**Kick-off: carousel music box for children's bedrooms**

Our nursery-shop customers want one bedside product that plays tunes, turns like a fairground carousel with rabbit figures, and helps a child settle. We plan 100,000 a year.

**What it does**
- It gives a soft glow, or throws pictures on the walls all round and on the ceiling, recognisable at 1.5 m. Parents switch between the two, and change the pictures, without tools.
- Power, tunes, light and rotation each have a control that needs no more than 3 N.
- The carousel turns at 0.5 to 1.5 rpm.
- It runs for at least 3 hours on a charge with everything on.
- It charges from USB-C at 5 V and draws no more than 1 A, even while playing. Plug bodies measure up to 12.35 x 6.5 mm.

**Limits**
- At most 130 mm across and 210 mm high, to fit a bedside shelf.
- At most 400 g, so that a small child can carry it.
- It stands on a 10 degree slope, and does not rock on an uneven shelf.
- Dry bedrooms only.

**Children**
- Nothing they can grasp comes off at a 70 N pull. A figure's body takes 20 N sideways, and the top takes a 100 N push down.
- They will stop the carousel by hand and push it round. That must take less than 5 N at a figure and harm nothing.
- They will also twist the roof. That alone must not open anything.

**Cost and making**
- Factory cost: 8 US dollars at most.
- The maker is a plastics moulder with a hand-assembly line. A mould may have one slide at most, and there is no soldering on the line.

**Design reasoning**

**What decides the design**

The lamp must light a full circle while the carousel turns round it. Children will load the turning parts by hand: 100 N down on the top, and 70 N of pull or 20 N sideways on a figure. Three hours with everything on, at an estimated 300 mA, takes 900 mAh.

**Lamp, pictures and rotation**

1. **The lamp stands still on the axis and everything round it turns.** A turning lamp with three colours needs four sliding contacts. With a fixed lamp, the leads rise through a hollow hub. Figures, pictures, shade and roof share one turntable and one motor, which serves the cost limit.

2. **Pictures are shadows, with no lens.** A lens throws one picture one way, so a full circle needs a ring of them. Instead, small LEDs shine through printed PET film in a clear cup of 34 mm radius. At 1.5 m the enlargement is about 1500/32 = 47 times, so a 20 mm drawing becomes 0.9 m wide. A strip serves the walls and a disc the ceiling.

3. **A frosted shade and roof lift off as one cap.** With the cap on, the light is soft; with it off, the pictures reach the walls between and above the rabbits.

4. **The gearmotor sits beside the axis.** On the axis it would block the lamp's leads, and its 3 rpm at 5 V is twice the limit. An 18-tooth pinion drives 50 teeth under the table: 3 x 18/50 = 1.08 rpm at 5 V, and 0.65 rpm at 3 V.

5. **The table runs on a hub and a runner.** The deck's hub centres it with 0.26 mm of play a side. The runner, 40.9 to 42.35 mm in radius, lies almost under the shade's wall, so a push on the roof goes nearly straight down into the deck. The lamp cover's flange overlaps the table by 2.5 mm and stops it lifting.

**Hands on the carousel**

6. **A slip clutch sits between motor and pinion.** With a rigid drive, 20 N at a figure (radius 48.9 mm) would put 20 x 48.9 x 18/50 = 352 N mm into the gearbox. Three acetal spring arms click over saw teeth at about 35 N mm instead. Running needs an estimated 7 N mm, or 15 without grease, and the motor gives about 74.

7. **The cap and film cup are bayonets that lock harder than the clutch.** The clutch lets the table go at 35 x 50/18 = 97 N mm, or at worst, with a stiff clutch and no grease, (46 + 15) x 50/18 = 169. Spring tongues hold the cap to an estimated 300 N mm and the cup to 210, so twisting the roof only turns the carousel. A parent holds the table and twists the cap 13 degrees, or the cup 18. Screws would need a tool; a plain push fit could be pulled off.

8. **Five rabbits stand on fixed steel rods.** Bobbing rods would need five guides and a cam, which the cost limit doesn't favour. With 20 N at mid-body, 17 mm above the grip, a 2 mm rod sees 20 x 17/0.785 = 433 MPa; a 1.5 mm rod would see over 1,000. Bolt steel 23MnB4, hardened to class 10.9, yields at about 900 MPa, so the 2 mm rod holds even with the load at the body's top: 20 x 24/0.785 = 611 MPa.

9. **The rabbits are stiff TPE, 90 Shore A, moulded over the rod's 3.8 mm head.** The estimated pull-off is 110 N. At 70 Shore A it is about 50 N, which fails the brief.

**Packing the bowl and keeping it upright**

10. **The heavy parts lie low in one bowl.** The speaker is on the floor, the cell across it, the motor in front and the main board behind. The floor stands 16 mm above the shelf, so sound leaves through 18 holes below.

11. **One 18650 cell of 1200 mAh.** 1200/300 = 4 h. A 14500 cell of about 800 mAh gives 2.7 h, which is too short. A second 18650 adds mass for time that nobody asked for.

12. **Three feet.** Four resist tipping better but rock on an uneven shelf. Three touch at a radius of 48.4 mm, so the tipping line is 24.2 mm from the axis. With the centre of mass at an estimated 75 mm, it tips at atan(24.2/75) = 18 degrees.

13. **Four keys on one strip.** Each hangs on a thin arm and pushes a 1.6 N switch, so there are no loose caps or springs to fit.

**Making it at 100,000 a year**

- **Shells:** moulded ABS, about 2 mm thick in bowl and roof. The gold trims, feet and finial are painted ABS, cheaper than plated metal; the trims are glued to the shells.
- **Bowl:** its one slide forms the key holes and vents. The USB opening stands 39 degrees off that pull, so core and cavity shut on each other there.
- **Feet:** a solid scroll would be about 9 mm thick. Each is two hollow halves, pinned and glued.
- **Turntable:** one shot with its gear. Windows under the cup's catches avoid a slide.
- **Shade:** frosted PP, tapered 1.4 degrees, with its hooks outside the wall.
- **Drive:** pinion and clutch hub in moulded acetal.
- **Clear parts:** PS film cup, PC lamp cover.
- **Rods:** headed from wire, knurled, hardened and nickel-plated.
- **Films:** printed sheet, cut on a steel-rule die.
- **Bought:** gearmotor, cell, speaker, switches, rod clips and 24 thread-forming screws. Switches arrive soldered to the main board, and leads to their parts, with plugs that can't be swapped.

**Assembly, from the feet up**

1. Join the foot halves and screw the feet to the bowl.
2. Fit speaker, cell and clamps, then the button strip and main board.
3. Screw the motor under the deck; add clutch and pinion. Plug in the leads and screw down the deck.
4. Glue on the bowl trim and lay the lamp board on the hub.
5. Press the rods with their rabbits into the turntable and push on the clips. Grease hub, runner and teeth, and lower the table over the lamp board.
6. Screw on the lamp cover, which keeps the table down.
7. Load the films, with the strip's seam at the cup's pointer, and twist in the cup with the pointer along the table's bar.
8. Join roof, finial, trim and shade, and twist on the cap.

**Check against the brief**

| Target | Verdict |
|---|---|
| 130 mm across, 210 mm high | Met: 118 and 189 mm |
| 400 g | To be tested; estimate 314 g |
| Glow and pictures, changed without tools | Met by the two bayonets |
| Pictures all round, recognisable at 1.5 m | To be tested; the rabbits shade part of the walls, and the buyer must still be asked whether five pictures with gaps will do |
| 0.5 to 1.5 rpm | To be tested; 0.65 to 1.08 calculated without load |
| 3 hours | To be tested; estimate 4 |
| 5 V, 1 A at most | Missed for a steady full-scale tone while charging (about 1.2 A), so the firmware must play none; tunes take an estimated 0.9 A, to be measured |
| USB-C plug | Met: opening 13 x 7.6 mm |
| Controls, 3 N | To be tested; estimate 2.2 N |
| 10 degree slope, no rocking | Three feet can't rock; slope to be tested, estimate 18 degrees |
| 70 N pull, 20 N sideways, 100 N down | To be tested; first rabbits will be pulled to 90 N |
| Under 5 N to stop or push | To be tested; worst estimate (46 + 15) x 50/18/48.9 = 3.5 N. That it harms nothing isn't shown: the clutch needs an endurance run |
| Roof twist opens nothing | To be tested |
| Dry rooms | Met; nothing is sealed |
| One slide a mould, no soldering on the line | Met: bowl, foot and finial take one slide each, the rest none; boards and leads arrive soldered |
| 8 dollars | Not costed; parts, moulding and assembly must be priced before release. Served by one motor, no lenses, fixed rods and painted ABS |

**Trade-offs and open points**

- The rabbits stand outside the film, so their shadows turn with the pictures. Up to about 35 degrees above the lamp they can take 5 x 27/(2π x 49) = 44% of the circle; higher up the pictures are whole. So each wall drawing stands between two rabbits, where the strip has 32 x 2π/5 x 56% = 22 mm of width for it. The strip's seam lies behind a rabbit; the first drawing's middle is printed 20 mm from it, and the others follow every 40 mm. The cup fits its four catches in four ways, of which only one suits the five rabbits, so a pointer on the cup marks the seam and turns along a bar on the table as the cup locks.
- The LEDs are 3.6 mm apart, so mixed colours cast copies about 3.6 x 46 = 165 mm apart at 1.5 m. One colour at a time is sharpest.
- The finial's wall reaches 4.1 mm, and the foot halves are solid at their roots and at the curl's inner end, up to 4.6 mm thick. Both cool slowly and may sink, so before the moulds are cut the finial needs a wider neck and core, and the foot a longer hollow.
- A faster charge could take the charger's pad to 95 °C, or 110 °C with an empty cell, which is too hot beside a lithium cell in an ABS bowl. So the charge current is set at 200 mA. With an empty cell at 3 V the charger then turns (5 - 3) x 0.2 = 0.4 W into heat, and a full charge takes at least 1200/200 = 6 hours. The pad's heat must still be measured before release. The 0.9 and 1.2 A at the inlet allow for a faster charge, so they err on the high side.
- The warm inlet fuse holds an estimated 1.05 A against 0.9 A with tunes, a thin margin. The current at the 200 mA charge must be worked out, and a larger fuse fitted if the margin stays thin.
- Radio noise from the motor is suppressed but not yet measured, which must be done before the main board is frozen.

design.py (build123d, millimetres) builds the pieces and their assembly, and ends with product, the parts list, where each made piece names the folder of its shop programs. Its other words: bodies: what moves as one, the first standing still; joins: how the copies of a body hold; joints: a tree, each at 0 in the pose drawn; after: joints that move first; holds_by: the pair that keeps a setting, or hand, or load; flexible: thin and springy; couples: gears, screws, belts and cables; followers: pushed along until they touch; cables: drawn only; order: each copy with the way it comes from, and how far; show: about six seconds of the product at work; comes_out: pulls right out; limbs: a latch, tab or flap that bends as part of its piece; yearly: how many are made in a year; spec: the ratings, loads, sizes and flows of such a product; turn: leaves its place by turning. Part 1 of 2:

FILE: design.py
"""Carousel night light: a turning picture projector that plays tunes."""
from collections import namedtuple
from functools import cache
from math import acos, cos, degrees, hypot, radians, sin, tan

from build123d import *


WALL, THIN, DRAFT, PLAY, GLUE_GAP = 2, 1.3, 1, 0.25, 0.15
SCALLOPS = 8
# Thread-forming screws with ISO 7049 pan heads: thread, length, head across, head high
SMALL_SCREW, COVER_SCREW, FOOT_SCREW = (2.2, 8, 4.2, 1.8), (2.2, 9.5, 4.2, 1.8), (2.9, 9.5, 5.5, 2.4)
PILOT_D, CLEAR_D, BOSS_D, FOOT_PILOT_D, FOOT_CLEAR_D = 1.8, 2.5, 4.6, 2.3, 3.2

# Bowl and its trim; profiles are (radius, height)
BOWL = [(18, 16), (30.5, 18.5), (39, 22.5), (47.5, 30), (52.5, 38.5), (55.5, 47.5), (56.5, 58.5)]
BOWL_Z, (BOWL_R, RIM_Z) = BOWL[0][1], BOWL[-1]
VALLEY_Z, ARCH_Z, ARCH_R, LEDGE_R, LEDGE_Z, SKIRT_Z, BOWL_TRIM_TURN = 63, 65.5, 56, 53, 60, 56, 14.5

# Feet: each section of the scroll runs from a point of its back to a point of its belly
FEET = (-30, 90, 210)
SCROLL = [((28, 21), (37, 24.5)), ((29.8, 16.8), (37.9, 20.2)), ((32.4, 12), (39.2, 15.8)), ((35.8, 7.2), (41.2, 11.7)),
          ((39.8, 3.2), (43.5, 8.4)), ((44.2, 0.8), (45.8, 6.3)), ((48.4, 0), (48.4, 5.3)), ((53.8, 2.1), (50.4, 5.9)),
          ((56.9, 6.4), (51.1, 7.2)), ((57.3, 12), (50.7, 8.3)), ((54.3, 16.6), (49.9, 8.7)), ((49.8, 17.7), (48.6, 8.5)),
          ((46.4, 16.2), (46.6, 8.8)), ((44.6, 14), (45, 9.9)), ((44.1, 12.5), (44.2, 11.3))]
EYE, EYE_T = [(42, 8.5), (46, 4), (52, 4), (53, 10), (46, 11)], 3
PEG_R, PEG_D, PEG_FLAT, PEG_Z = 33.6, 6.8, 3, 30
# The scroll is too thick to mould solid, so it is two hollow halves that meet on its parting line
FOOT_WALL, FOOT_PINS, PIN_D, PIN_L = 1.6, [(34.6, 16.8), (46.9, 12.6)], 1.6, 1.5

# Turntable, rods and shade
TABLE_R, TABLE_Z, TABLE_T, STEP_Z = 52, 61, 1.8, 67.3
RABBITS, ROD_CIRCLE, RABBIT_TURN = 5, 48.9, -107.5
ROD_D, ROD_BOSS_D, ROD_BOSS_Z = 2, 5.6, 66.4
# The rabbit is moulded over the rod's head; a knurl 0.1 over its diameter grips in the boss, and a clip lies under it
ROD_L, ROD_Z, ROD_HEAD, ROD_GRIP, ROD_TIGHT, TABLE_SKIRT_Z = 27, 56.2, (3.8, 1.2), 6, 0.03, 57.5
CLIP_D, CLIP_T, CLIP_TEETH = 6, 0.25, 3  # self-locking push-on ring, whose teeth bite into the rod
SHADE_R, SHADE_TAPER = 44.1, 1.4
SHADE_PLAY = 0.35  # a side, on the table's step and in its slots
STEP_R = SHADE_R - THIN - SHADE_PLAY
SHADE_TOP, FLANGE_R, SHADE_SCREWS, SHADE_SCREW_R = 143, 34.5, 4, 38.3
SLOT_AT, SLOT_ARC, SLOT_R = -162, 14, 46

# Right-hand bayonets of cap and film cup; the cap's hooks pass inside the rabbits and their bosses
LUG_T, LUG_PLAY = 1.5, 0.3
HOOK_R, HOOK_ARC, CAP_TWIST = 45.3, 9, 13
CUP_LUGS, CUP_LUG_R, CUP_LUG_ARC, CUP_TWIST = 4, 36.5, 12, 18
# Springs whose noses drop behind a lug. They hold the cap to 0.3 N m and the cup to 0.2, more than the clutch holds the table,
# so the table is held while either is twisted off
Spring = namedtuple("Spring", "count lug_r corner click length thick high z plate")
SPRINGS = {"cap": Spring(1, HOOK_R, HOOK_ARC / 2 - CAP_TWIST, 0.95, 19, 2.3, 4.5, TABLE_Z - 4.5, TABLE_Z - TABLE_T),
           "films": Spring(2, CUP_LUG_R, CUP_LUG_ARC / 2 - CUP_TWIST, 0.8, 17, 1.9, 2.9, STEP_Z - TABLE_T, STEP_Z - TABLE_T)}
HOLD_ANGLE, LEAD_ANGLE, NOSE_FLAT, NOSE_BACK, SLIT = 50, 35, 0.3, 1.5, 1.2
TABLE_TURN = SLOT_AT + 3 * 360 / RABBITS  # the cap's spring lies at a keyhole at the back
FILM_MARK = RABBIT_TURN + 4 * 360 / RABBITS  # the side film's seam lies behind this rabbit, so that the drawings stand between rabbits

# Rabbit, from the point where the rod enters; the outline is a chain of curves
RABBIT_Z, RABBIT_HALF, RABBIT_ROUND = 74.2, 3, 1.4
RABBIT_SHORE_A = 90  # a softer TPE stretches over the rod's head when a child pulls
RABBIT = [[(0.1, 11.8), (-1, 15.3), (-3.6, 17.6), (-7.2, 18.2), (-10.4, 17), (-12.5, 14.3), (-13.1, 11), (-12.1, 7.4), (-10, 5.3), (-7, 4.6)],
          [(-7, 4.6), (-7.2, 2.6), (-6.5, 1), (-4.6, 0.5), (-2.2, 1.2)],
          [(-2.2, 1.2), (2, 0.3), (7, 0), (11.2, 0.2), (13.3, 0.6), (14.2, 2), (13.3, 3.9)],
          [(13.3, 3.9), (13.2, 7.5), (12.1, 10.8), (9, 12.8), (5, 13.3), (0.1, 11.8)]]
EARS = [((-8.2, 15), 12, 14, 4.4), ((-3.6, 14.5), 24, 13.5, 6.8)]  # root, lean, length, width
EAR_SHAPE = [(0, 0.5), (0.25, 0.85), (0.5, 1), (0.7, 0.9), (0.85, 0.68), (0.95, 0.44), (1, 0.2)]  # place along the ear, fullness
EAR_T, TAIL, TAIL_D = 3.4, (11.3, 12.6), 3.6

# Canopy: radius at the creases, height, and how far each facet lies inside the circle
CANOPY = [(55.6, 122, 0), (55.5, 128, 0), (55.2, 134, 0.2), (53.6, 140, 0.7), (50.4, 145.5, 1.1), (45.4, 150.3, 1.4), (39.1, 154.6, 1.6),
          (32, 158.4, 1.5), (25, 161.8, 1.1), (18.2, 165.1, 0.6), (12.8, 168.2, 0.2), (9.8, 170.8, 0), (8.8, 172.5, 0)]
CANOPY_TOP, CANOPY_TURN = CANOPY[-1][1], -51.5
HEM_TOP, HEM_LOW = (133.5, 129), (128.9, 122.4)  # heights at a peak and in the middle of a swag
HEM_R, HEM_LEDGE_R, HEM_LEDGE_T, HEM_ROUND = (56.8, 59.2), 52.5, 1.5, 0.8
HEM_SEAT = [z + HEM_LEDGE_T for z in HEM_LOW]

# Finial
COLLAR_R, COLLAR_H, STUDS, STUD_D, FINIAL_TURN = 9, 4.2, 4, 2.4, -50
BALL, BALL_TOP = [(6.5, 4.6), (9, 9.7), (5.5, 15.5)], 16.8  # neck, widest line and shoulder
FINIAL_CORE_R, FINIAL_CORE_H, SPIGOT_H, FINIAL_KEY = 5, 13.5, 2, 1.2

# Drive
MODULE, PINION_TEETH, RING_TEETH, BACKLASH, GEAR_Z, GEAR_W = 0.8, 18, 50, 0.2, 60.5, 4.5
MOTOR_Y = -MODULE * (PINION_TEETH + RING_TEETH) / 2
GEARBOX_D, GEARBOX_H, CAN_D, CAN_H, EAR_X, MOTOR_EAR_T, NOSE_D = 32, 10, 24.4, 12, 20, 1.5, 7
SHAFT_D, SHAFT_FLAT, SHAFT_L = 3, 1, 10
# Slip clutch: three spring arms of the hub click over saw teeth in the pinion's drum at about 35 N mm, half of what the motor gives on the cell
FINGERS, FINGER_R, FINGER_ARC, FINGER_Z, SPOKE_W, SPINDLE_D = 3, (6.6, 7.8), 88, (56.2, 59), 2, 5.8
FINGER_NOSE = [(7.6, -6), (8.6, -1.2), (8.6, 0.4), (7.6, 7.2)]  # radius, angle
NOTCHES, NOTCH_R, NOTCH_FLANK, DRUM_D = 15, (8, 8.7), 5, 19.8
# The table turns on the deck's hub, and its runner carries the weight
DECK_Z, DECK_R, DECK_RIB, RUNNER_R, BORE_R, HUB_WALL, MOTOR_BOSS_Z = 55.5, 44, (38.8, 40, 3), (40.9, STEP_R - 0.1), 16.5, 1.5, 61
DECK_UNDER, LEGS, LEG_CIRCLE, LEG_D, LEG_Z = DECK_Z - WALL, (-45, 25, 155, 225), 47.6, 5.2, 45

# Lamp and films. The table passes over the wired LED board, and the JST PH plug through the deck
COVER_R, COVER_Z, COVER_CIRCLE, DOME_R, LEAD_HOLE_D = 19, STEP_Z + 0.3, 13, 9, 16
LED_BOARD_D, BOARD_T = 32, 1.6
LED_BOARD_Z = COVER_Z - BOARD_T
CUP_R, CUP_H, CUP_DRAFT, FILM_T, FILM_GAP, FILM_PLAY = 34, 50, 0.6, 0.3, 0.4, 0.1
CATCH_Z, CATCH_W, CATCH_T, CATCH_LIP, CATCH_LEAD = STEP_Z + LUG_T + PLAY, 3.6, 1.2, 0.6, 2

# Controls at the back
KEY_X, KEY_Z, KEY_D, KEY_PROUD, KEY_TRAVEL = (-16.5, -5.5, 5.5, 16.5), 45, 7, 0.7, 0.25
KEY_CORE = (3.2, 6, 6, 3.2)
STRIP_Y, ARM_T, ARM_W, ARM_Z, BAR_X, BAR_H = 47, 1, 1.6, 50.8, 22.3, 2.5
KEY_PITCH = KEY_X[1] - KEY_X[0]
SWITCH_AXIS, SWITCH_W, SWITCH_DEPTH, PLUNGER_L = 4, 7.2, 3.6, 3.3  # 6 x 6 right-angle tactile switch
BOARD_TOP = KEY_Z - SWITCH_AXIS
BOARD_R, BOARD_X, BOARD_Y, BOARD_POSTS = 50, 38.5, (17.5, 46.5), [(-19, 33), (19, 33)]
PORT_TURN, PORT_Z, PORT = 129, BOARD_TOP + 1.65, (13, 7.6)  # square to the wall, for a USB-C plug of 12.35 x 6.5
PINHOLE, VENT_X, VENT_D = (-23.3, BOARD_TOP + 0.6), (25, 28, 31), 1.4
# Headers: x of the first pin, and pitch. JST PH, but JST ZH for the speaker, so that no two plugs are alike
HEADERS, HEADER_Y = {"cell": (-33, 2), "lamp": (-8, 2), "speaker": (3, 1.5), "motor": (10, 2)}, 21.8
LED_PADS = [(7.2, 0), (-6, -3.6), (-6, 0), (-6, 3.6)]

# Cell and speaker
CELL_D, CELL_L, CELL_Y, CELL_Z = 18.5, 70, 5, 35.5  # the longest 18650 with protection
CLAMP_X, CLAMP_W, CLAMP_T, CLAMP_SPAN, CLAMP_Z = 22.5, 7, 1.6, 14, 30
PAD, PAD_ROUND, PAD_SQUEEZE = (6, 10, 3), 1, 1  # foam between clamp and cell
PAD_Z = CELL_Z + CELL_D / 2 - PAD_SQUEEZE
SPEAKER_D, SPEAKER_Z, SPEAKER_RIM, SPEAKER_H, SOUND_HOLE_D, SOUND_PITCH = 36, 19, 2.5, 6, 2.2, 6

LOW = (Align.CENTER, Align.CENTER, Align.MIN)


def slope(height, angle=DRAFT):
    return height * tan(radians(angle))


def polar(r, angle):
    return r * cos(radians(angle)), r * sin(radians(angle))


def turned(*points, arc=360, at=0):
    """A polygon of (radius, height) turned about Z, over an arc whose middle lies at an angle."""
    with BuildPart() as part:
        with BuildSketch(Plane.XZ.rotated((0, 0, at - arc / 2 if arc < 360 else 0))):
            Polygon(*points, align=None)
        revolve(axis=Axis.Z, revolution_arc=arc)
    return part.part


def ring(inner, outer, root, tip, arc=360, at=0, draft=DRAFT):
    """A round wall that has its radii at the tip and thickens toward its root."""
    more = slope(abs(tip - root), draft)
    return turned((max(inner - more, 0), root), (outer + more, root), (outer, tip), (inner, tip), arc=arc, at=at)


def post(d, root, tip, draft=0.6):
    """A drafted boss or core pin that has its diameter at the tip."""
    return ring(0, d / 2, root, tip, draft=draft)


def pilot(mouth, floor, d=PILOT_D):
    """The tapered hole for a thread-forming screw, which has its diameter where the thread grips."""
    return post(d - 2 * slope(abs(mouth - floor) - 2.5, 0.6), mouth, floor)


def rib(length, width, root, tip):
    """A drafted rib that has its size at the tip."""
    more = 2 * slope(abs(tip - root), 0.6)
    with BuildPart() as part:
        for z, grown in ((root, more), (tip, 0)):
            with BuildSketch(Plane.XY.offset(z)):
                Rectangle(length + grown, width + grown)
        loft()
    return part.part


def scalloped(cusp, middle, to, inner=44, outer=64):
    """A ring between a flat face and a scalloped one, with the middle of a scallop on X."""
    half = 180 / SCALLOPS
    with BuildPart() as sector:
        for r in (inner, outer):
            with BuildSketch(Plane.YZ.offset(r)):
                with BuildLine():
                    w = slope(r, half)
                    ThreePointArc((-w, cusp), (0, middle), (w, cusp))
                    Polyline((w, cusp), (w, to), (-w, to), (-w, cusp))
                make_face()
        loft(ruled=True)
    with BuildPart() as part:
        with PolarLocations(0, SCALLOPS):
            add(sector.part)
    return part.part


def dome(points, inset, tangents=None):
    """What lies between Z and a smooth profile that is moved toward Z by inset."""
    curve = Edge.make_spline([Vector(*p) for p in points], tangents and [Vector(*t) for t in tangents])
    moved = [curve @ (k / 16) + (curve % (k / 16)).cross(Vector(0, 0, -inset)) for k in range(17)]
    with BuildPart() as part:
        with BuildSketch(Plane.XZ):
            with BuildLine():
                Spline(moved, tangents=(curve % 0, curve % 1))
                Polyline(moved[-1], (0, moved[-1].Y), (0, moved[0].Y), moved[0])
            make_face()
        revolve(axis=Axis.Z)
    return part.part


def gear_outline(teeth, z, less=0):
    """Involute teeth of 20 degrees, one on X; less takes draft off all round."""
    pitch = MODULE * teeth / 2
    base, tip, root = pitch * cos(radians(20)), pitch + MODULE - less, pitch - 1.25 * MODULE - less
    involute = lambda r: degrees(tan(acos(base / r)) - acos(base / r))
    half = lambda r: 90 / teeth - degrees((BACKLASH / 4 + less) / pitch) + involute(pitch) - involute(max(r, base))
    with BuildLine() as tooth:
        for side in (-1, 1):
            ThreePointArc([polar(r, side * half(r)) for r in (root, pitch, tip)])
        Line(polar(tip, -half(tip)), polar(tip, half(tip)))
        Line(polar(root, half(root)), polar(root, 360 / teeth - half(root)))
    return Pos(0, 0, z) * Face(Wire([Rot(0, 0, 360 * k / teeth) * edge for k in range(teeth) for edge in tooth.edges()]))


def flatted(d, flat, z0, z1):
    """A round with a flat on its +X side."""
    with BuildPart() as part:
        with Locations((0, 0, z0)):
            Cylinder(d / 2, z1 - z0, align=LOW)
        split(bisect_by=Plane.YZ.offset(flat), keep=Keep.BOTTOM)
    return part.part


@cache
def bowl_body(inset=0):
    return dome([*BOWL, (BOWL_R + slope(2), RIM_Z + 2)], inset, ((1, 0), (slope(1), 1)))


@cache
def wall_openings():
    """Holes at the back for the keys, the charging lamp and the vents"""
    with BuildPart() as pins:
        with BuildSketch(Plane.XZ.offset(-BOWL_R / 2)):
            with Locations([(x, KEY_Z) for x in KEY_X]):
                Circle(KEY_D / 2 + PLAY)
            with Locations(PINHOLE, *[(x, KEY_Z) for x in VENT_X]):
                Circle(VENT_D / 2)
        extrude(amount=-BOWL_R)
    return pins.part


def port_opening():
    with BuildPart() as pin:
        with BuildSketch(Plane.YZ.rotated((0, 0, PORT_TURN)).offset(BOWL_R / 2)):
            with Locations((0, PORT_Z)):
                Rectangle(*PORT)
        extrude(amount=BOWL_R)
    return pin.part


def peg(play=0):
    """The keyed peg of a foot"""
    with BuildPart() as part:
        with Locations((PEG_R, 0)):
            add(post(PEG_D + 2 * play, BOWL_Z, PEG_Z))
            with Locations((-PEG_FLAT - play - 2, 0)):
                add(rib(4, 8, PEG_Z + 1, BOWL_Z - 1), mode=Mode.SUBTRACT)
    return part.part


CLAMP_SCREWS = [(x, CELL_Y + y) for x in (-CLAMP_X, CLAMP_X) for y in (-CLAMP_SPAN, CLAMP_SPAN)]
BOWL_POSTS = [*((p, CLAMP_Z) for p in CLAMP_SCREWS), *((p, BOARD_TOP - BOARD_T) for p in BOARD_POSTS),
              *((polar(LEG_CIRCLE, a), LEG_Z) for a in LEGS)]


@cache
def make_bowl():
    with BuildPart() as fittings:
        add(ring(SPEAKER_D / 2 + PLAY, SPEAKER_D / 2 + PLAY + 1.2, BOWL_Z, SPEAKER_Z + SPEAKER_RIM))
        add(ring(SPEAKER_D / 2 - 1.5, SPEAKER_D / 2 + 0.5, BOWL_Z, SPEAKER_Z))
        for side in (-1, 1):
            with Locations((side * CLAMP_X, CELL_Y)):
                add(rib(1.1, 2 * CLAMP_SPAN, BOWL_Z, CLAMP_Z))
            with Locations((side * (CELL_L / 2 + 0.9), CELL_Y)):  # the cell's end stop, braced to the wall
                add(rib(1.1, 8, BOWL_Z, CELL_Z))
                with Locations((side * 8, 0)):
                    add(rib(16, 1.1, BOWL_Z, CELL_Z))
            with Locations((side * (BAR_X - 1), STRIP_Y + ARM_T + 4.05)):
                add(rib(1.2, 8, KEY_Z - 5, DECK_Z))
        with Locations((0, CELL_Y, CELL_Z)):
            Cylinder(CELL_D / 2, CELL_L, rotation=(0, 90, 0), mode=Mode.SUBTRACT)
        with Locations([(x, y + 10) for x, y in BOARD_POSTS]):  # gussets that take the push on the keys and the plug
            add(rib(1.1, 20, BOWL_Z, BOARD_TOP - BOARD_T - 2))
        for at, top in BOWL_POSTS:
            with Locations(at):
                add(post(BOSS_D, BOWL_Z, top))
                add(pilot(top, BOWL_Z), mode=Mode.SUBTRACT)
        with Locations([polar(PEG_R, a) for a in FEET]):
            add(post(PEG_D + 3, BOWL_Z, PEG_Z + WALL))
    with BuildPart() as bowl:
        add(bowl_body())
        split(bisect_by=Plane.XY.offset(RIM_Z), keep=Keep.BOTTOM)
        add(bowl_body(WALL) - fittings.part, mode=Mode.SUBTRACT)
        with Locations([Rot(0, 0, a) for a in FEET]):  # sockets for the feet
            add(peg(0.1), mode=Mode.SUBTRACT)
            with Locations((PEG_R, 0, PEG_Z)):
                Cylinder(FOOT_CLEAR_D / 2, WALL, align=LOW, mode=Mode.SUBTRACT)
        with BuildSketch(Plane.XY.offset(BOWL_Z)):  # sound holes
            for k in (1, 2):
                with PolarLocations(k * SOUND_PITCH, 6 * k):
                    Circle(SOUND_HOLE_D / 2)
        extrude(amount=WALL, mode=Mode.SUBTRACT)
        add([wall_openings(), port_opening()], mode=Mode.SUBTRACT)
    return bowl.part


@cache
def make_bowl_trim():
    seat = BOWL_R - WALL - GLUE_GAP - 0.05
    with BuildPart() as trim:
        # the band, a ledge inside it, and a skirt that locates it in the bowl
        add(turned((BOWL_R, RIM_Z), (ARCH_R, ARCH_Z + 0.5), (ARCH_R - 1.4, ARCH_Z + 0.5), (ARCH_R - 1.6, LEDGE_Z), (LEDGE_R, LEDGE_Z),
                   (LEDGE_R + 0.1, SKIRT_Z), (seat, SKIRT_Z), (seat + 0.05, RIM_Z)))
        add(scalloped(VALLEY_Z, ARCH_Z, ARCH_Z + 5), mode=Mode.SUBTRACT)
    return trim.part


def scroll(sections, inset=0):
    with BuildPart() as part:
        for back, belly in sections:
            a, b = Vector(back[0], 0, back[1]), Vector(belly[0], 0, belly[1])
            with BuildSketch(Plane((a + b) / 2, x_dir=(0, -1, 0), z_dir=(b - a).cross(Vector(0, -1, 0)))):
                Circle((b - a).length / 2 - inset)
        loft(ruled=inset > 0)
    return part.part


@cache
def foot_shell():
    """The half of a foot on the +Y side of its seam, hollow inside."""
    with BuildPart() as half:
        add(scroll(SCROLL))
        with BuildSketch(Plane.XZ):  # the web in the scroll's eye
            Polygon(*EYE, align=None)
        extrude(amount=EYE_T / 2, both=True)
        add(bowl_body(), mode=Mode.SUBTRACT)
        add(scroll(SCROLL[2:-3], FOOT_WALL), mode=Mode.SUBTRACT)
        split(bisect_by=Plane.ZX)
    return half.part


@cache
def make_foot():
    with BuildPart() as foot:
        add(foot_shell())
        add(peg() & bowl_body())
        with Locations((PEG_R, 0)):
            add(pilot(PEG_Z, PEG_Z - 8.6, FOOT_PILOT_D), mode=Mode.SUBTRACT)
        with BuildSketch(Plane.XZ):  # holes for the cover's pins
            with Locations(FOOT_PINS):
                Circle(PIN_D / 2 + 0.1)
        extrude(amount=-PIN_L - 0.3, mode=Mode.SUBTRACT)
    return foot.part


@cache
def make_foot_cover():
    with BuildPart() as cover:
        add(foot_shell().mirror(Plane.XZ))
        with BuildSketch(Plane.XZ):
            with Locations(FOOT_PINS):
                Circle(PIN_D / 2)
        extrude(amount=-PIN_L)
    return cover.part


def shade_r(z):
    return SHADE_R - slope(z - TABLE_Z, SHADE_TAPER)


CATCH_PLACE = Rot(0, 0, -CUP_TWIST - CUP_LUG_ARC / 2) * Pos(CUP_R + PLAY, 0)


def catch_window():
    """The opening under a catch of the film cup"""
    floor = STEP_Z - TABLE_T
    with BuildPart() as part:
        with Locations(CATCH_PLACE * Pos(-0.1, 0, floor)):
            Box(CUP_LUG_R - CUP_R + 0.1, CATCH_W + 0.1, CATCH_Z - floor, align=Align.MIN)
    return part.part


def catch():
    """A catch that is closed at one end; its sloping top leads the cup to the centre"""
    deep, wide, lip = CUP_LUG_R - CUP_R + CATCH_T, CATCH_W + CATCH_T, CATCH_Z + CATCH_LIP
    with BuildPart() as part:
        with Locations((deep / 2, wide / 2 - CATCH_T)):
            add(rib(deep, wide, STEP_Z, lip + CATCH_LEAD))
        split(bisect_by=Plane((0, 0, lip), z_dir=(-1, 0, 1)), keep=Keep.BOTTOM)
    return CATCH_PLACE * part.part

def tongue_span(spring):
    """Where a spring's tip and root lie along Y."""
    y = polar(spring.lug_r, spring.corner)[1]
    return y - NOSE_BACK, y + spring.length


def tongue(spring):
    """A spring outside a lug's path; the steep flank of its nose touches the trailing corner of the locked lug"""
    tip, root = tongue_span(spring)
    crest, rise = slope(spring.click, 90 - HOLD_ANGLE), spring.click + NOSE_BACK
    with BuildPart() as part:
        with BuildSketch(Plane.XY.offset(spring.z)):
            with Locations((spring.lug_r + LUG_PLAY, tip)):
                Rectangle(spring.thick, root - tip + 3, align=Align.MIN)
            with Locations(Rot(0, 0, spring.corner) * Pos(spring.lug_r - spring.click, crest + 0.02)):
                Polygon((0, 0), (rise, -slope(rise, 90 - HOLD_ANGLE)), (rise, NOSE_FLAT + slope(rise, 90 - LEAD_ANGLE)), (0, NOSE_FLAT), align=None)
        extrude(amount=spring.high, dir=(0, 0, 1))
    return part.part

def tongue_window(spring):
    """The opening in the table that leaves a spring free"""
    tip, root = tongue_span(spring)
    inner = polar(spring.lug_r - spring.click, spring.corner)[0] - SLIT
    with BuildPart() as part:
        with Locations((inner, tip - SLIT, spring.plate)):
            Box(spring.lug_r + LUG_PLAY + spring.thick + SLIT - inner, root - tip + SLIT, TABLE_T, align=Align.MIN)
    return part.part


@cache
def make_turntable():
    under, roof = TABLE_Z - TABLE_T, STEP_Z - TABLE_T
    step_top = STEP_R - slope(STEP_Z - TABLE_Z, SHADE_TAPER)
    with BuildPart() as table:
        add(turned((BORE_R, STEP_Z), (step_top - 0.6, STEP_Z), (step_top, STEP_Z - 0.6), (STEP_R, TABLE_Z), (TABLE_R, TABLE_Z), (TABLE_R, under), (STEP_R, under),
                   (RUNNER_R[1], DECK_Z), (RUNNER_R[0], DECK_Z), (RUNNER_R[0] - 0.15, roof), (BORE_R, roof)))
        add(ring(TABLE_R - 1.4, TABLE_R - 0.1, under, TABLE_SKIRT_Z))  # stiffens the rim
        with PolarLocations(0, RABBITS):  # a rib ties each boss to the runner, and stops a hook
            add(ring(STEP_R - 0.5, ROD_CIRCLE, under, TABLE_SKIRT_Z, arc=3, at=-CAP_TWIST - (HOOK_ARC + 3) / 2, draft=0))
        with PolarLocations(ROD_CIRCLE, RABBITS, RABBIT_TURN - TABLE_TURN):
            add(post(ROD_BOSS_D, TABLE_Z, ROD_BOSS_Z, DRAFT))
            add(post(ROD_BOSS_D, under, TABLE_SKIRT_Z, DRAFT))
            add(post(ROD_D - ROD_TIGHT, TABLE_SKIRT_Z + ROD_GRIP, TABLE_SKIRT_Z, 0), mode=Mode.SUBTRACT)
            add(post(ROD_D - ROD_TIGHT, ROD_BOSS_Z, TABLE_SKIRT_Z + ROD_GRIP, 2), mode=Mode.SUBTRACT)  # lead-in
        with BuildSketch(Plane.XY.offset(under)):  # a keyhole slot beside each boss
            width = SLOT_R - STEP_R - 0.1
            with PolarLocations(0, RABBITS):
                SlotArc(Edge.make_circle(SLOT_R - width / 2, start_angle=2 - SLOT_ARC / 2, end_angle=SLOT_ARC / 2 - 2), width)
        extrude(amount=TABLE_T, mode=Mode.SUBTRACT)
        with PolarLocations(0, RABBITS):
            add(ring(STEP_R + 0.05, SHADE_R + SHADE_PLAY, under, TABLE_Z, arc=CAP_TWIST + HOOK_ARC, at=-CAP_TWIST / 2, draft=0), mode=Mode.SUBTRACT)
        with PolarLocations(0, CUP_LUGS):
            add(catch())
            add(catch_window(), mode=Mode.SUBTRACT)
        # a bar along which the film cup's pointer turns
        add(ring(CUP_LUG_R + 1, CUP_LUG_R + 3, STEP_Z, STEP_Z + 0.5, arc=CUP_TWIST, at=FILM_MARK - TABLE_TURN + CUP_TWIST / 2))
        for spring in SPRINGS.values():
            with PolarLocations(0, spring.count):
                add(tongue_window(spring), mode=Mode.SUBTRACT)
                add(tongue(spring))
        with Locations(Rot(0, 0, -TABLE_TURN)):  # ring gear
            add(Solid.make_loft([gear_outline(RING_TEETH, z, less).outer_wire() for z, less in ((roof, 0), (GEAR_Z + 0.5, 0.05))], ruled=True))
        add(post(2 * BORE_R, GEAR_Z, STEP_Z), mode=Mode.SUBTRACT)
    return table.part


def rod_profile(edge=0.2):
    r, head_r, neck = ROD_D / 2, ROD_HEAD[0] / 2, ROD_L - ROD_HEAD[1]
    return [(0, 0), (r - edge, 0), (r, edge), (r, neck - edge), (r + edge, neck), (head_r - edge, neck), (head_r, neck + edge),
            (head_r, ROD_L - edge), (head_r - edge, ROD_L), (0, ROD_L)]


@cache
def make_rod():
    return turned(*rod_profile())


@cache
def make_rod_clip():
    with BuildPart() as clip:
        with BuildSketch():
            Circle(CLIP_D / 2)
            Circle((ROD_D - ROD_TIGHT) / 2, mode=Mode.SUBTRACT)
            with PolarLocations(0, CLIP_TEETH):
                Rectangle(CLIP_D / 3, 0.5, align=(Align.MIN, Align.CENTER), mode=Mode.SUBTRACT)
        extrude(amount=CLIP_T)
    return clip.part


def ear(length, width):
    """An ear along Y."""
    with BuildPart() as part:
        for along, full in EAR_SHAPE:
            with BuildSketch(Plane((0, along * length, 0), x_dir=(0, 0, -1), z_dir=(0, 1, 0))):
                Ellipse(full * EAR_T / 2, full * width / 2)
        loft()
    return part.part


ROD_IN_RABBIT = Pos(0, ROD_Z - RABBIT_Z) * Rot(-90, 0, 0)


@cache
def make_rabbit():
    """One soft moulding, with its seam on XY."""
    with BuildPart() as rabbit:
        with BuildSketch() as outline:
            with BuildLine():
                for points in RABBIT:
                    Spline(points)
            make_face()
            fillet(outline.vertices(), 0.5)
        extrude(amount=RABBIT_HALF, both=True)
        fillet(rabbit.faces().filter_by(Plane.XY).edges(), RABBIT_ROUND)
        for root, lean, length, width in EARS:
            with Locations(Pos(root) * Rot(0, 0, -lean)):
                add(ear(length, width))
        with Locations(TAIL):
            Sphere(TAIL_D / 2, rotation=(0, 90, 0))
        add(ROD_IN_RABBIT * make_rod(), mode=Mode.SUBTRACT)
    return rabbit.part


@cache
def make_shade():
    hook, top = TABLE_Z - TABLE_T - PLAY, SHADE_TOP - THIN
    with BuildPart() as shade:
        # a tube with a flange for the canopy's screws
        add(turned((SHADE_R - THIN, TABLE_Z), (SHADE_R, TABLE_Z), (shade_r(SHADE_TOP), SHADE_TOP), (FLANGE_R, SHADE_TOP), (FLANGE_R, top), (shade_r(top) - THIN, top)))
        with PolarLocations(SHADE_SCREW_R, SHADE_SCREWS, CANOPY_TURN - TABLE_TURN + CAP_TWIST):
            add(post(CLEAR_D, top, SHADE_TOP, 0), mode=Mode.SUBTRACT)
        with PolarLocations(0, RABBITS):  # hooks
            add(turned((SHADE_R - THIN, TABLE_Z), (SHADE_R - THIN + 0.05, hook - LUG_T), (HOOK_R, hook - LUG_T), (HOOK_R, hook),
                       (SHADE_R, hook), (SHADE_R, TABLE_Z), arc=HOOK_ARC))
    return shade.part


@cache
def canopy_room(inset):
    """What lies under the canopy's facets, less a wall."""
    return dome([(r - flat / 2, z) for r, z, flat in CANOPY], inset).split(Plane.XY.offset(CANOPY_TOP - inset), Keep.BOTTOM)


@cache
def make_canopy():
    half = 180 / SCALLOPS
    with BuildPart() as fittings:  # bosses for the shade's screws, with ribs that stand on its wall
        with PolarLocations(SHADE_SCREW_R, SHADE_SCREWS):
            add(post(BOSS_D, SHADE_TOP + 13, SHADE_TOP))
            with Locations((7, 0)):
                add(rib(14, 1.2, SHADE_TOP + 13, SHADE_TOP))
            add(pilot(SHADE_TOP, SHADE_TOP + 13), mode=Mode.SUBTRACT)
    with BuildPart() as canopy:
        for r, z, flat in CANOPY:
            with BuildSketch(Plane.XY.offset(z)):
                with BuildLine():
                    for a in range(0, 360, 360 // SCALLOPS):
                        ThreePointArc(polar(r, a - half), polar(r - flat, a), polar(r, a + half))
                make_face()
        loft()
        with Locations((0, 0, CANOPY_TOP)):  # a slotted spigot that keys the finial
            add(ring(BOSS_D / 2 + PLAY, FINIAL_CORE_R - PLAY, 0, SPIGOT_H) - Rot(0, 0, FINIAL_TURN - CANOPY_TURN) * rib(2 * COLLAR_R, FINIAL_KEY + PLAY, SPIGOT_H, 0))
        add(canopy_room(WALL) - fittings.part, mode=Mode.SUBTRACT)
        add(scalloped(*HEM_SEAT, HEM_LOW[1] - 5), mode=Mode.SUBTRACT)
        add(post(CLEAR_D, CANOPY_TOP - WALL, CANOPY_TOP + WALL, 0), mode=Mode.SUBTRACT)
    return canopy.part


@cache
def make_canopy_trim():
    top, low, seat = HEM_TOP[0], HEM_LOW[1], CANOPY[0][0] + GLUE_GAP
    with BuildPart() as swag:
        add(turned((HEM_LEDGE_R, low - 0.5), (HEM_R[1], low - 0.5), (HEM_R[0], top + 0.5), (HEM_LEDGE_R, top + 0.5), arc=360 / SCALLOPS))
        add(scalloped(*HEM_TOP, top + 5), mode=Mode.SUBTRACT)
        add(scalloped(*HEM_LOW, low - 5), mode=Mode.SUBTRACT)
        fillet(swag.edges().sort_by(lambda edge: edge.center().X)[-1], HEM_ROUND)
        add(scalloped(*HEM_SEAT, top + 5) & post(2 * seat, top + 1, low, DRAFT), mode=Mode.SUBTRACT)
    with BuildPart() as trim:
        with PolarLocations(0, SCALLOPS):
            add(swag.part)
    return trim.part


@cache
def make_finial():
    with BuildPart() as finial:
        with BuildSketch(Plane.XZ):
            with BuildLine():
                Polyline((0, BALL_TOP), (0, 0), (COLLAR_R, 0), (COLLAR_R, COLLAR_H), BALL[0])
                ThreePointArc(BALL)
                TangentArc((0, BALL_TOP), BALL[-1], tangent=(1, 0))
            make_face()
        revolve(axis=Axis.Z)
        fillet([e for e in finial.edges().filter_by(GeomType.CIRCLE) if e.radius > COLLAR_R - 0.1], 0.4)
        with Locations((0, 0, COLLAR_H / 2)), PolarLocations(COLLAR_R - 0.3, STUDS):
            Sphere(STUD_D / 2, rotation=(0, 90, 0))
        add(post(2 * FINIAL_CORE_R - 0.3, 0, FINIAL_CORE_H), mode=Mode.SUBTRACT)  # hollow, with a screw boss and a cross rib
        add(post(BOSS_D, FINIAL_CORE_H, 0))
        add(rib(2 * FINIAL_CORE_R + 0.2, FINIAL_KEY, FINIAL_CORE_H, 0))
        add(pilot(0, FINIAL_CORE_H), mode=Mode.SUBTRACT)
    return finial.part


MOTOR_SCREWS = [(x, MOTOR_Y) for x in (-EAR_X, EAR_X)]
COVER_SCREWS = [polar(COVER_CIRCLE, a) for a in range(45, 360, 90)]
LEG_SCREWS = [polar(LEG_CIRCLE, a) for a in LEGS]


@cache
def make_deck():
    with BuildPart() as deck:
        with BuildSketch(Plane.XY.offset(DECK_UNDER)):
            Circle(DECK_R)
            Rectangle(2 * KEY_X[-1], STRIP_Y - 0.1, align=(Align.CENTER, Align.MIN))  # backs the button strip
            with Locations([Rot(0, 0, a) * Pos(LEG_CIRCLE - 4, 0) for a in LEGS]):
                SlotCenterToCenter(8, LEG_D + 4)
            Circle(LEAD_HOLE_D / 2, mode=Mode.SUBTRACT)
            with Locations((0, MOTOR_Y)):
                Circle(NOSE_D / 2 + 0.1, mode=Mode.SUBTRACT)
        extrude(amount=WALL)
        add(ring(*DECK_RIB[:2], DECK_Z, DECK_Z + DECK_RIB[2]))
        with Locations(LEG_SCREWS):
            add(post(LEG_D + 2 * THIN, DECK_UNDER, LEG_Z))
            add(post(LEG_D, DECK_Z, LEG_Z + WALL), mode=Mode.SUBTRACT)
            add(post(CLEAR_D, LEG_Z, LEG_Z + WALL, 0), mode=Mode.SUBTRACT)
        with Locations(MOTOR_SCREWS):
            add(post(BOSS_D, DECK_Z, MOTOR_BOSS_Z))
            add(pilot(DECK_UNDER, MOTOR_BOSS_Z), mode=Mode.SUBTRACT)
        add(ring(BORE_R - PLAY - HUB_WALL, BORE_R - PLAY, DECK_Z, LED_BOARD_Z, draft=0.6))  # the hub, on which the LED board lies
        with Locations(COVER_SCREWS):
            add(post(BOSS_D, DECK_Z, LED_BOARD_Z))
            add(pilot(LED_BOARD_Z, DECK_Z), mode=Mode.SUBTRACT)
    return deck.part


@cache
def make_gearmotor():  # without its solder tags
    with BuildPart() as motor:
        with BuildSketch():
            SlotOverall(2 * EAR_X + 6, 7)
            with Locations((-EAR_X, 0), (EAR_X, 0)):
                Circle(CLEAR_D / 2, mode=Mode.SUBTRACT)
        extrude(amount=-MOTOR_EAR_T)
        add(turned((0, -GEARBOX_H - CAN_H), (CAN_D / 2, -GEARBOX_H - CAN_H), (CAN_D / 2, -GEARBOX_H), (GEARBOX_D / 2, -GEARBOX_H), (GEARBOX_D / 2, 0),
                   (NOSE_D / 2, 0), (NOSE_D / 2, WALL), (0, WALL)))
        add(post(SHAFT_D + 0.06, -5, WALL, 0), mode=Mode.SUBTRACT)
    return motor.part


@cache
def make_motor_shaft():
    with BuildPart() as shaft:
        add(post(SHAFT_D, -5, WALL + 1, 0))
        add(flatted(SHAFT_D, SHAFT_FLAT, WALL + 1, SHAFT_L))
    return shaft.part


SHAFT_END = DECK_UNDER + SHAFT_L


@cache
def make_clutch_hub():
    start, spoke = FINGER_NOSE[0][1], FINGER_ARC + degrees(SPOKE_W / sum(FINGER_R))
    with BuildPart() as hub:
        with BuildSketch(Plane.XY.offset(FINGER_Z[0])):
            with PolarLocations(0, FINGERS):
                Polygon(*[polar(*p) for p in FINGER_NOSE], align=None)
            with PolarLocations(0, FINGERS, spoke):
                Rectangle(sum(FINGER_R) / 2, SPOKE_W, align=(Align.MIN, Align.CENTER))
        extrude(amount=FINGER_Z[1] - FINGER_Z[0], dir=(0, 0, 1))
        with PolarLocations(0, FINGERS):  # each arm trails behind its spoke
            end = 2 * spoke - FINGER_ARC
            add(ring(*FINGER_R, *FINGER_Z, arc=end - start, at=(start + end) / 2, draft=0))
        add(post(SPINDLE_D, FINGER_Z[0], SHAFT_END))
        add(post(SHAFT_D + 0.1, DECK_Z, DECK_Z + 1, 0), mode=Mode.SUBTRACT)
        add(flatted(SHAFT_D + 0.1, SHAFT_FLAT + 0.05, DECK_Z, SHAFT_END), mode=Mode.SUBTRACT)
    return hub.part


@cache
def make_pinion():
    with BuildPart() as pinion:
        extrude(gear_outline(PINION_TEETH, GEAR_Z), GEAR_W, dir=(0, 0, 1))
        add(post(DRUM_D, FINGER_Z[0], GEAR_Z, DRAFT))
        with BuildSketch(Plane.XY.offset(FINGER_Z[0])):
            Polygon(*[polar(r, a + 360 * k / NOTCHES) for k in range(NOTCHES) for r, a in ((NOTCH_R[1], 0), (NOTCH_R[0], NOTCH_FLANK))], align=None)
        extrude(amount=FINGER_Z[1] - FINGER_Z[0], mode=Mode.SUBTRACT)
        add(post(SPINDLE_D + 0.2, FINGER_Z[1], SHAFT_END + 0.3), mode=Mode.SUBTRACT)
    return pinion.part


@cache
def make_led_cover():
    """A clear dome over the LEDs; its flange clamps their board and keeps the table down"""
    with BuildPart() as cover:
        with Locations((0, 0, COVER_Z)):
            Cylinder(COVER_R, WALL, align=LOW)
            Sphere(DOME_R + THIN, arc_size1=0, align=LOW)
            Sphere(DOME_R, mode=Mode.SUBTRACT)
        with Locations(COVER_SCREWS):
            add(post(CLEAR_D, COVER_Z, COVER_Z + WALL, 0), mode=Mode.SUBTRACT)
    return cover.part


@cache
def make_led_board():
    with BuildPart() as board:
        with BuildSketch():
            Circle(LED_BOARD_D / 2)
            with Locations(COVER_SCREWS):
                Circle(CLEAR_D / 2, mode=Mode.SUBTRACT)
        extrude(amount=BOARD_T)
    return board.part


@cache
def make_main_board():
    with BuildPart() as board:
        with BuildSketch():
            with Locations((0, sum(BOARD_Y) / 2)):
                RectangleRounded(2 * BOARD_X, BOARD_Y[1] - BOARD_Y[0], 2)
            Circle(BOARD_R, mode=Mode.INTERSECT)
            with Locations(BOARD_POSTS):
                Circle(CLEAR_D / 2, mode=Mode.SUBTRACT)
        extrude(amount=BOARD_T)
    return board.part


FILM_H = CUP_H - THIN - FILM_T - FILM_PLAY  # the top film lies loose on the strip's edge, and drops out after it
CUP_BORE = CUP_R - THIN - slope(CUP_H - THIN, CUP_DRAFT)
FILM_R = CUP_BORE + 0.05  # the strip springs out against the cup's wall


@cache
def make_film_cup():
    with BuildPart() as cup:
        add(post(2 * (CUP_R - slope(CUP_H, CUP_DRAFT)), 0, CUP_H, CUP_DRAFT))
        fillet(cup.edges().group_by(Axis.Z)[-1], 0.6)
        add(post(2 * CUP_BORE, 0, CUP_H - THIN, CUP_DRAFT), mode=Mode.SUBTRACT)
        with PolarLocations(0, CUP_LUGS):
            add(ring(CUP_R - 0.5, CUP_LUG_R, 0, LUG_T, arc=CUP_LUG_ARC, draft=0))
        add(ring(CUP_R - 0.5, CUP_LUG_R, 0, LUG_T, arc=2, at=FILM_MARK - TABLE_TURN + CUP_TWIST, draft=0))  # pointer at the side film's seam
    return cup.part


@cache
def make_side_film():
    with BuildPart() as film:
        add(ring(FILM_R - FILM_T, FILM_R, 0, FILM_H, arc=360 - FILM_GAP, at=180 - FILM_GAP / 2, draft=0))
    return film.part


@cache
def make_top_film():
    with BuildPart() as film:
        Cylinder(CUP_BORE - FILM_PLAY, FILM_T, align=LOW)
    return film.part


STRIP_BACK = Plane((0, STRIP_Y, 0), x_dir=(-1, 0, 0), z_dir=(0, 1, 0))


@cache
def make_button_strip():
    with BuildPart() as strip:
        with Locations(STRIP_BACK), Locations([(x, KEY_Z) for x in KEY_X]):
            add(post(KEY_D - 0.2, 0, 10))
        add(bowl_body(-KEY_PROUD), mode=Mode.INTERSECT)
        with BuildSketch(STRIP_BACK):
            with Locations((0, DECK_Z - BAR_H / 2)):
                Rectangle(2 * BAR_X, BAR_H)
            with Locations((-KEY_PITCH, ARM_Z), (KEY_PITCH, ARM_Z)):  # each pair of keys hangs on a cross arm
                Rectangle(ARM_W, DECK_Z - ARM_Z, align=(Align.CENTER, Align.MIN))
                Rectangle(KEY_PITCH + ARM_W, ARM_W)
            with Locations([(x, KEY_Z) for x in KEY_X]):
                Rectangle(ARM_W, ARM_Z - KEY_Z, align=(Align.CENTER, Align.MIN))
        extrude(amount=ARM_T)
        for x, depth in zip(KEY_X, KEY_CORE):  # each key is cored on both sides of the rib that pushes the switch
            with Locations(STRIP_BACK * Pos(x, KEY_Z)):
                add(post(KEY_D - 2.6, 0, depth) - rib(KEY_D, 1.1, depth, 0), mode=Mode.SUBTRACT)
    return strip.part


@cache
def make_switch():  # without its legs
    with BuildPart() as switch:
        with Locations((0, -PLUNGER_L, -SWITCH_AXIS)):
            Box(SWITCH_W, SWITCH_DEPTH, SWITCH_AXIS + 3.2, align=(Align.CENTER, Align.MAX, Align.MIN))
        with BuildSketch(Plane.XZ.offset(PLUNGER_L)):
            Circle(1.8)
        extrude(amount=2 + KEY_TRAVEL, mode=Mode.SUBTRACT)
    return switch.part


@cache
def make_switch_plunger():
    with BuildPart() as plunger:
        with BuildSketch(Plane.XZ):
            Circle(1.75)
        extrude(amount=PLUNGER_L + 2)
    return plunger.part


@cache
def make_cell():
    with BuildPart() as cell:
        Cylinder(CELL_D / 2, CELL_L, rotation=(0, 90, 0))
        fillet(cell.edges().filter_by(GeomType.CIRCLE), 0.8)
    return cell.part

def arch(wall=0):
    """The room under the cell's clamp, grown by a wall."""
    top = PAD_Z + PAD[2] - CLAMP_Z + wall
    with BuildPart() as part:
        add(rib(2 * CLAMP_W, CELL_D + 2 * (PLAY + wall), 0, top))
        fillet(part.edges().filter_by(Axis.X).group_by(Axis.Z)[-1], 4 + wall)
    return part.part


@cache
def make_cell_clamp():
    with BuildPart() as clamp:
        Box(CLAMP_W, 2 * CLAMP_SPAN + 6, CLAMP_T, align=LOW)
        add(arch(CLAMP_T) & rib(CLAMP_W, 4 * CLAMP_SPAN, 0, CELL_D + 1))
        add(arch(), mode=Mode.SUBTRACT)
        with Locations((0, -CLAMP_SPAN), (0, CLAMP_SPAN)):
            Hole(CLEAR_D / 2)
    return clamp.part


@cache
def make_cell_pad():
    with BuildPart() as pad:
        with BuildSketch():
            RectangleRounded(*PAD[:2], PAD_ROUND)
        extrude(amount=PAD[2])
    return pad.part

@cache
def make_speaker():  # without its solder tags
    r = SPEAKER_D / 2
    with BuildPart() as speaker:
        add(turned((0, 1), (r - 1.5, 0.5), (r - 1.5, 0), (r, 0), (r, SPEAKER_RIM), (r / 2, SPEAKER_RIM + 1), (r / 2, SPEAKER_H), (0, SPEAKER_H)))
    return speaker.part


@cache
def make_screw(d, length, head_d, head_h):
    with BuildPart() as screw:
        add(turned((0, -length), (0.1 * d, -length), (d / 2, 0.8 * d - length), (d / 2, 0), (head_d / 2, 0), (head_d / 2, 0.6 * head_h), (head_d / 3, head_h), (0, head_h)))
        with Locations((0, 0, head_h)), PolarLocations(0, 2, angular_range=180):
            Box(d, 0.25 * d, head_h, mode=Mode.SUBTRACT)
    return screw.part


if __name__ == "__main__":
    screw = make_screw(*SMALL_SCREW)
    rods = [Rot(0, 0, RABBIT_TURN + 360 * k / RABBITS) * Pos(ROD_CIRCLE, 0) for k in range(RABBITS)]
    rabbits = [rod * Plane.YZ.location * Pos(0, RABBIT_Z) for rod in rods]
    switches = [Pos(x, STRIP_Y, KEY_Z) for x in KEY_X]
    motor = Pos(0, MOTOR_Y, DECK_UNDER)
    in_mesh = Pos(0, MOTOR_Y) * Rot(0, 0, 90)
    assembly = Compound(children=[
        Pos() * make_bowl(),  # Bowl-1
        Rot(0, 0, BOWL_TRIM_TURN) * make_bowl_trim(),  # Bowl trim-1
        *[Rot(0, 0, a) * make_foot() for a in FEET],  # Foot
        *[Rot(0, 0, a) * make_foot_cover() for a in FEET],  # Foot cover
        *[Pos(*polar(PEG_R, a), PEG_Z + WALL) * make_screw(*FOOT_SCREW) for a in FEET],  # Foot screw
        Pos(0, 0, SPEAKER_Z) * make_speaker(),  # Speaker-1
        Pos(0, CELL_Y, CELL_Z) * make_cell(),  # Cell-1
        *[Pos(x, CELL_Y, CLAMP_Z) * make_cell_clamp() for x in (-CLAMP_X, CLAMP_X)],  # Cell clamp
        *[Pos(x, CELL_Y, PAD_Z) * make_cell_pad() for x in (-CLAMP_X, CLAMP_X)],  # Cell pad
        *[Pos(*p, CLAMP_Z + CLAMP_T) * screw for p in CLAMP_SCREWS],  # Clamp screw
        Pos() * make_button_strip(),  # Button strip-1
        Pos(0, 0, BOARD_TOP - BOARD_T) * make_main_board(),  # Main board-1
        *[place * make_switch() for place in switches],  # Switch
        *[place * make_switch_plunger() for place in switches],  # Switch plunger
        *[Pos(*p, BOARD_TOP) * screw for p in BOARD_POSTS],  # Board screw
        Pos() * make_deck(),  # Deck-1
        *[Pos(*p, LEG_Z + WALL) * screw for p in LEG_SCREWS],  # Deck screw
        motor * make_gearmotor(),  # Gearmotor-1
        in_mesh * Pos(0, 0, DECK_UNDER) * make_motor_shaft(),  # Motor shaft-1
        *[Pos(*p, DECK_UNDER - MOTOR_EAR_T) * Rot(180, 0, 0) * screw for p in MOTOR_SCREWS],  # Motor screw
        in_mesh * make_clutch_hub(),  # Clutch hub-1
        in_mesh * make_pinion(),  # Pinion-1
        Rot(0, 0, TABLE_TURN) * make_turntable(),  # Turntable-1
        *[rod * Pos(0, 0, ROD_Z) * make_rod() for rod in rods],  # Rod
        *[rod * Pos(0, 0, TABLE_SKIRT_Z - CLIP_T) * make_rod_clip() for rod in rods],  # Rod clip
        *[place * make_rabbit() for place in rabbits],  # Rabbit
        Pos(0, 0, LED_BOARD_Z) * make_led_board(),  # LED board-1
        Pos() * make_led_cover(),  # LED cover-1
        *[Pos(*p, COVER_Z + WALL) * make_screw(*COVER_SCREW) for p in COVER_SCREWS],  # Cover screw
        Rot(0, 0, TABLE_TURN - CUP_TWIST) * Pos(0, 0, STEP_Z) * make_film_cup(),  # Film cup-1
        Rot(0, 0, FILM_MARK) * Pos(0, 0, STEP_Z) * make_side_film(),  # Side film-1
        Pos(0, 0, STEP_Z + FILM_H) * make_top_film(),  # Top film-1
        Rot(0, 0, TABLE_TURN - CAP_TWIST) * make_shade(),  # Shade-1
        *[place * Pos(0, 0, SHADE_TOP - THIN) * Rot(180, 0, 0) * screw for place in PolarLocations(SHADE_SCREW_R, SHADE_SCREWS, CANOPY_TURN)],  # Shade screw
        Rot(0, 0, CANOPY_TURN) * make_canopy(),  # Canopy-1
        Rot(0, 0, CANOPY_TURN) * make_canopy_trim(),  # Canopy trim-1
        Pos(0, 0, CANOPY_TOP) * Rot(0, 0, FINIAL_TURN) * make_finial(),  # Finial-1
        Pos(0, 0, CANOPY_TOP - WALL) * Rot(180, 0, 0) * screw,  # Finial screw-1
    ])

PINK, GOLD = "#fac9b7 plastic", "metallic gold paint"
MADE = {"Bowl": ("ABS", PINK), "Bowl trim": ("ABS", GOLD), "Foot": ("ABS", GOLD), "Foot cover": ("ABS", GOLD), "Canopy": ("ABS", PINK), "Canopy trim": ("ABS", GOLD),
        "Finial": ("ABS", GOLD), "Shade": ("PP", "#b2c3d0 translucent plastic"), "Turntable": ("ABS", PINK), "Rod": ("bolt steel 23MnB4", "nickel"),
        "Rabbit": ("TPE", PINK), "Deck": ("ABS", PINK), "Pinion": ("acetal (POM)", "white plastic"),
        "Clutch hub": ("acetal (POM)", "white plastic"), "Cell pad": ("foam", "black foam"),
        "LED cover": ("PC", "clear"), "Cell clamp": ("ABS", "white plastic"), "Button strip": ("ABS", PINK), "Film cup": ("PS", "clear"),
        "Side film": ("PET", "clear"), "Top film": ("PET", "clear"), "Main board": ("FR4", "green"), "LED board": ("FR4", "white")}
GEARMOTOR, SWITCH = "DC gearmotor 32 mm, 5 V 0.1 W, 3 rpm", "tactile switch 6 x 6, right angle, 1.6 N"
KEYS = range(1, len(KEY_X) + 1)
UP, DOWN, FORWARD, RIGHT = [0, 0, 1], [0, 0, -1], [0, -1, 0], [1, 0, 0]


def copies(piece, count):
    return [f"{piece}-{k + 1}" for k in range(count)]


def put(names, way=UP, travel=60):
    return {"put": names if isinstance(names, list) else [names], "from": way, "travel": travel}


def lead(colour, header, pin, *points):
    """A wire that rises from a pin of a header, and runs through points, each with its direction."""
    first, pitch = HEADERS[header]
    x = first + pin * pitch
    path = [((x, HEADER_Y, BOARD_TOP), UP), ((x, HEADER_Y - 2.5, DECK_UNDER - 3.5), FORWARD), *points]
    return {"d": 1, "finish": f"{colour} plastic", "through": [["base", list(at), way] for at, way in path]}


def key(k, x):
    """A key and its half of the cross arm, which bends and twists about the arm's root."""
    root, reach = KEY_PITCH if x > 0 else -KEY_PITCH, (KEY_PITCH - ARM_W) / 2
    return {"name": f"key {k}", "of": "Button strip-1", "box": [[x - reach, STRIP_Y - 1, KEY_Z - 4], [x + reach, STRIP_Y + 11, ARM_Z + ARM_W]],
            "at": [root, STRIP_Y + ARM_T / 2, ARM_Z], "axis": [KEY_Z - ARM_Z, 0, root - x], "range": [0, KEY_SWING]}


def detent(body, k):
    """A spring that keeps a bayonet locked."""
    spring = SPRINGS[body]
    (tip, root), side, outer = tongue_span(spring), (-1) ** k, spring.lug_r + LUG_PLAY + spring.thick
    corners = [(polar(spring.lug_r - spring.click, spring.corner)[0] - 0.2, tip - 0.2), (outer + 0.2, root - 0.1)]
    at = Rot(0, 0, TABLE_TURN + 180 * k) * Pos(outer - spring.thick / 2, root, spring.z + spring.high / 2)
    return {"name": f"{body} detent {k + 1}", "of": "Turntable-1", "at": list(at.position), "axis": UP, "range": [0, degrees(SLIT / (root - tip))],
            "box": [[side * x, side * y, z] for (x, y), z in zip(corners[::side], (spring.z - 0.1, spring.z + spring.high + 0.1))]}


KEY_SWING = degrees(KEY_TRAVEL / hypot(KEY_PITCH / 2, ARM_Z - KEY_Z + 1))
CAP_LIFT = 75
UNLOCK = {"at": [0, 0, 0], "axis": UP}
DETENTS = [(body, k) for body, spring in SPRINGS.items() for k in range(spring.count)]

product = {
    "name": "Carousel night light with picture projector and tunes",
    "yearly": 100000,
    "pieces": {
        # the films carry printed pictures, which are left off
        **{name: {"folder": name.lower().replace(" ", "_"), "material": material, "finish": finish, "flexible": name in ("Side film", "Top film")}
           for name, (material, finish) in MADE.items()},
        **{f"{place} screw": {"bought": "TAPPING 2.2x8"} for place in ("Clamp", "Board", "Deck", "Motor", "Shade", "Finial")},
        "Cover screw": {"bought": "TAPPING 2.2x9.5"},
        "Rod clip": {"bought": "push-on retaining clip for a 2 mm shaft, 6 x 0.25", "material": "spring steel", "finish": "blackened steel", "flexible": True},
        "Foot screw": {"bought": "TAPPING 2.9x9.5"},
        "Gearmotor": {"bought": GEARMOTOR, "finish": "zinc steel", "grams": 34},
        "Motor shaft": {"bought": GEARMOTOR, "finish": "steel", "grams": 1},
        "Switch": {"bought": SWITCH, "finish": "black plastic", "grams": 0.4},
        "Switch plunger": {"bought": SWITCH, "finish": "black plastic", "grams": 0.05},
        "Cell": {"bought": "lithium-ion cell 18650, 3.7 V 1200 mAh, with protection, thermistor and leads", "finish": "blue plastic", "grams": 38},
        "Speaker": {"bought": "speaker 36 mm, 4 ohm 2 W", "finish": "black plastic", "grams": 10}},
    "bodies": {
        "base": ["Bowl-1"],
        "pinion": ["Motor shaft-1", "Clutch hub-1", "Pinion-1"],  # the clutch slips when a hand holds or turns the carousel
        "carousel": ["Turntable-1", *copies("Rod", RABBITS), *copies("Rod clip", RABBITS), *copies("Rabbit", RABBITS)],
        "cap": ["Shade-1", *copies("Shade screw", SHADE_SCREWS), "Canopy-1", "Canopy trim-1", "Finial-1", "Finial screw-1"],
        "films": ["Film cup-1", "Side film-1", "Top film-1"],
        **{f"plunger {k}": [f"Switch plunger-{k}"] for k in KEYS}},
    "joins": [
        ["Bowl trim-1", "Bowl-1", "glue"], ["Speaker-1", "Bowl-1", "glue"], ["Canopy trim-1", "Canopy-1", "glue"],
        ["Side film-1", "Film cup-1", "clamp"],  # a flat strip, curled by hand, whose own spring holds it against the wall
        *[[f"Cell pad-{k}", f"Cell clamp-{k}", "glue"] for k in (1, 2)],
        *[[f"Foot cover-{k}", f"Foot-{k}", "glue"] for k in (1, 2, 3)],
        *[[f"Switch-{k}", "Main board-1", "solder"] for k in KEYS],
        *[join for k in range(1, RABBITS + 1) for join in ([f"Rod-{k}", "Turntable-1", "press"], [f"Rod clip-{k}", f"Rod-{k}", "clamp"],
                                                           [f"Rabbit-{k}", f"Rod-{k}", "overmould"])]],
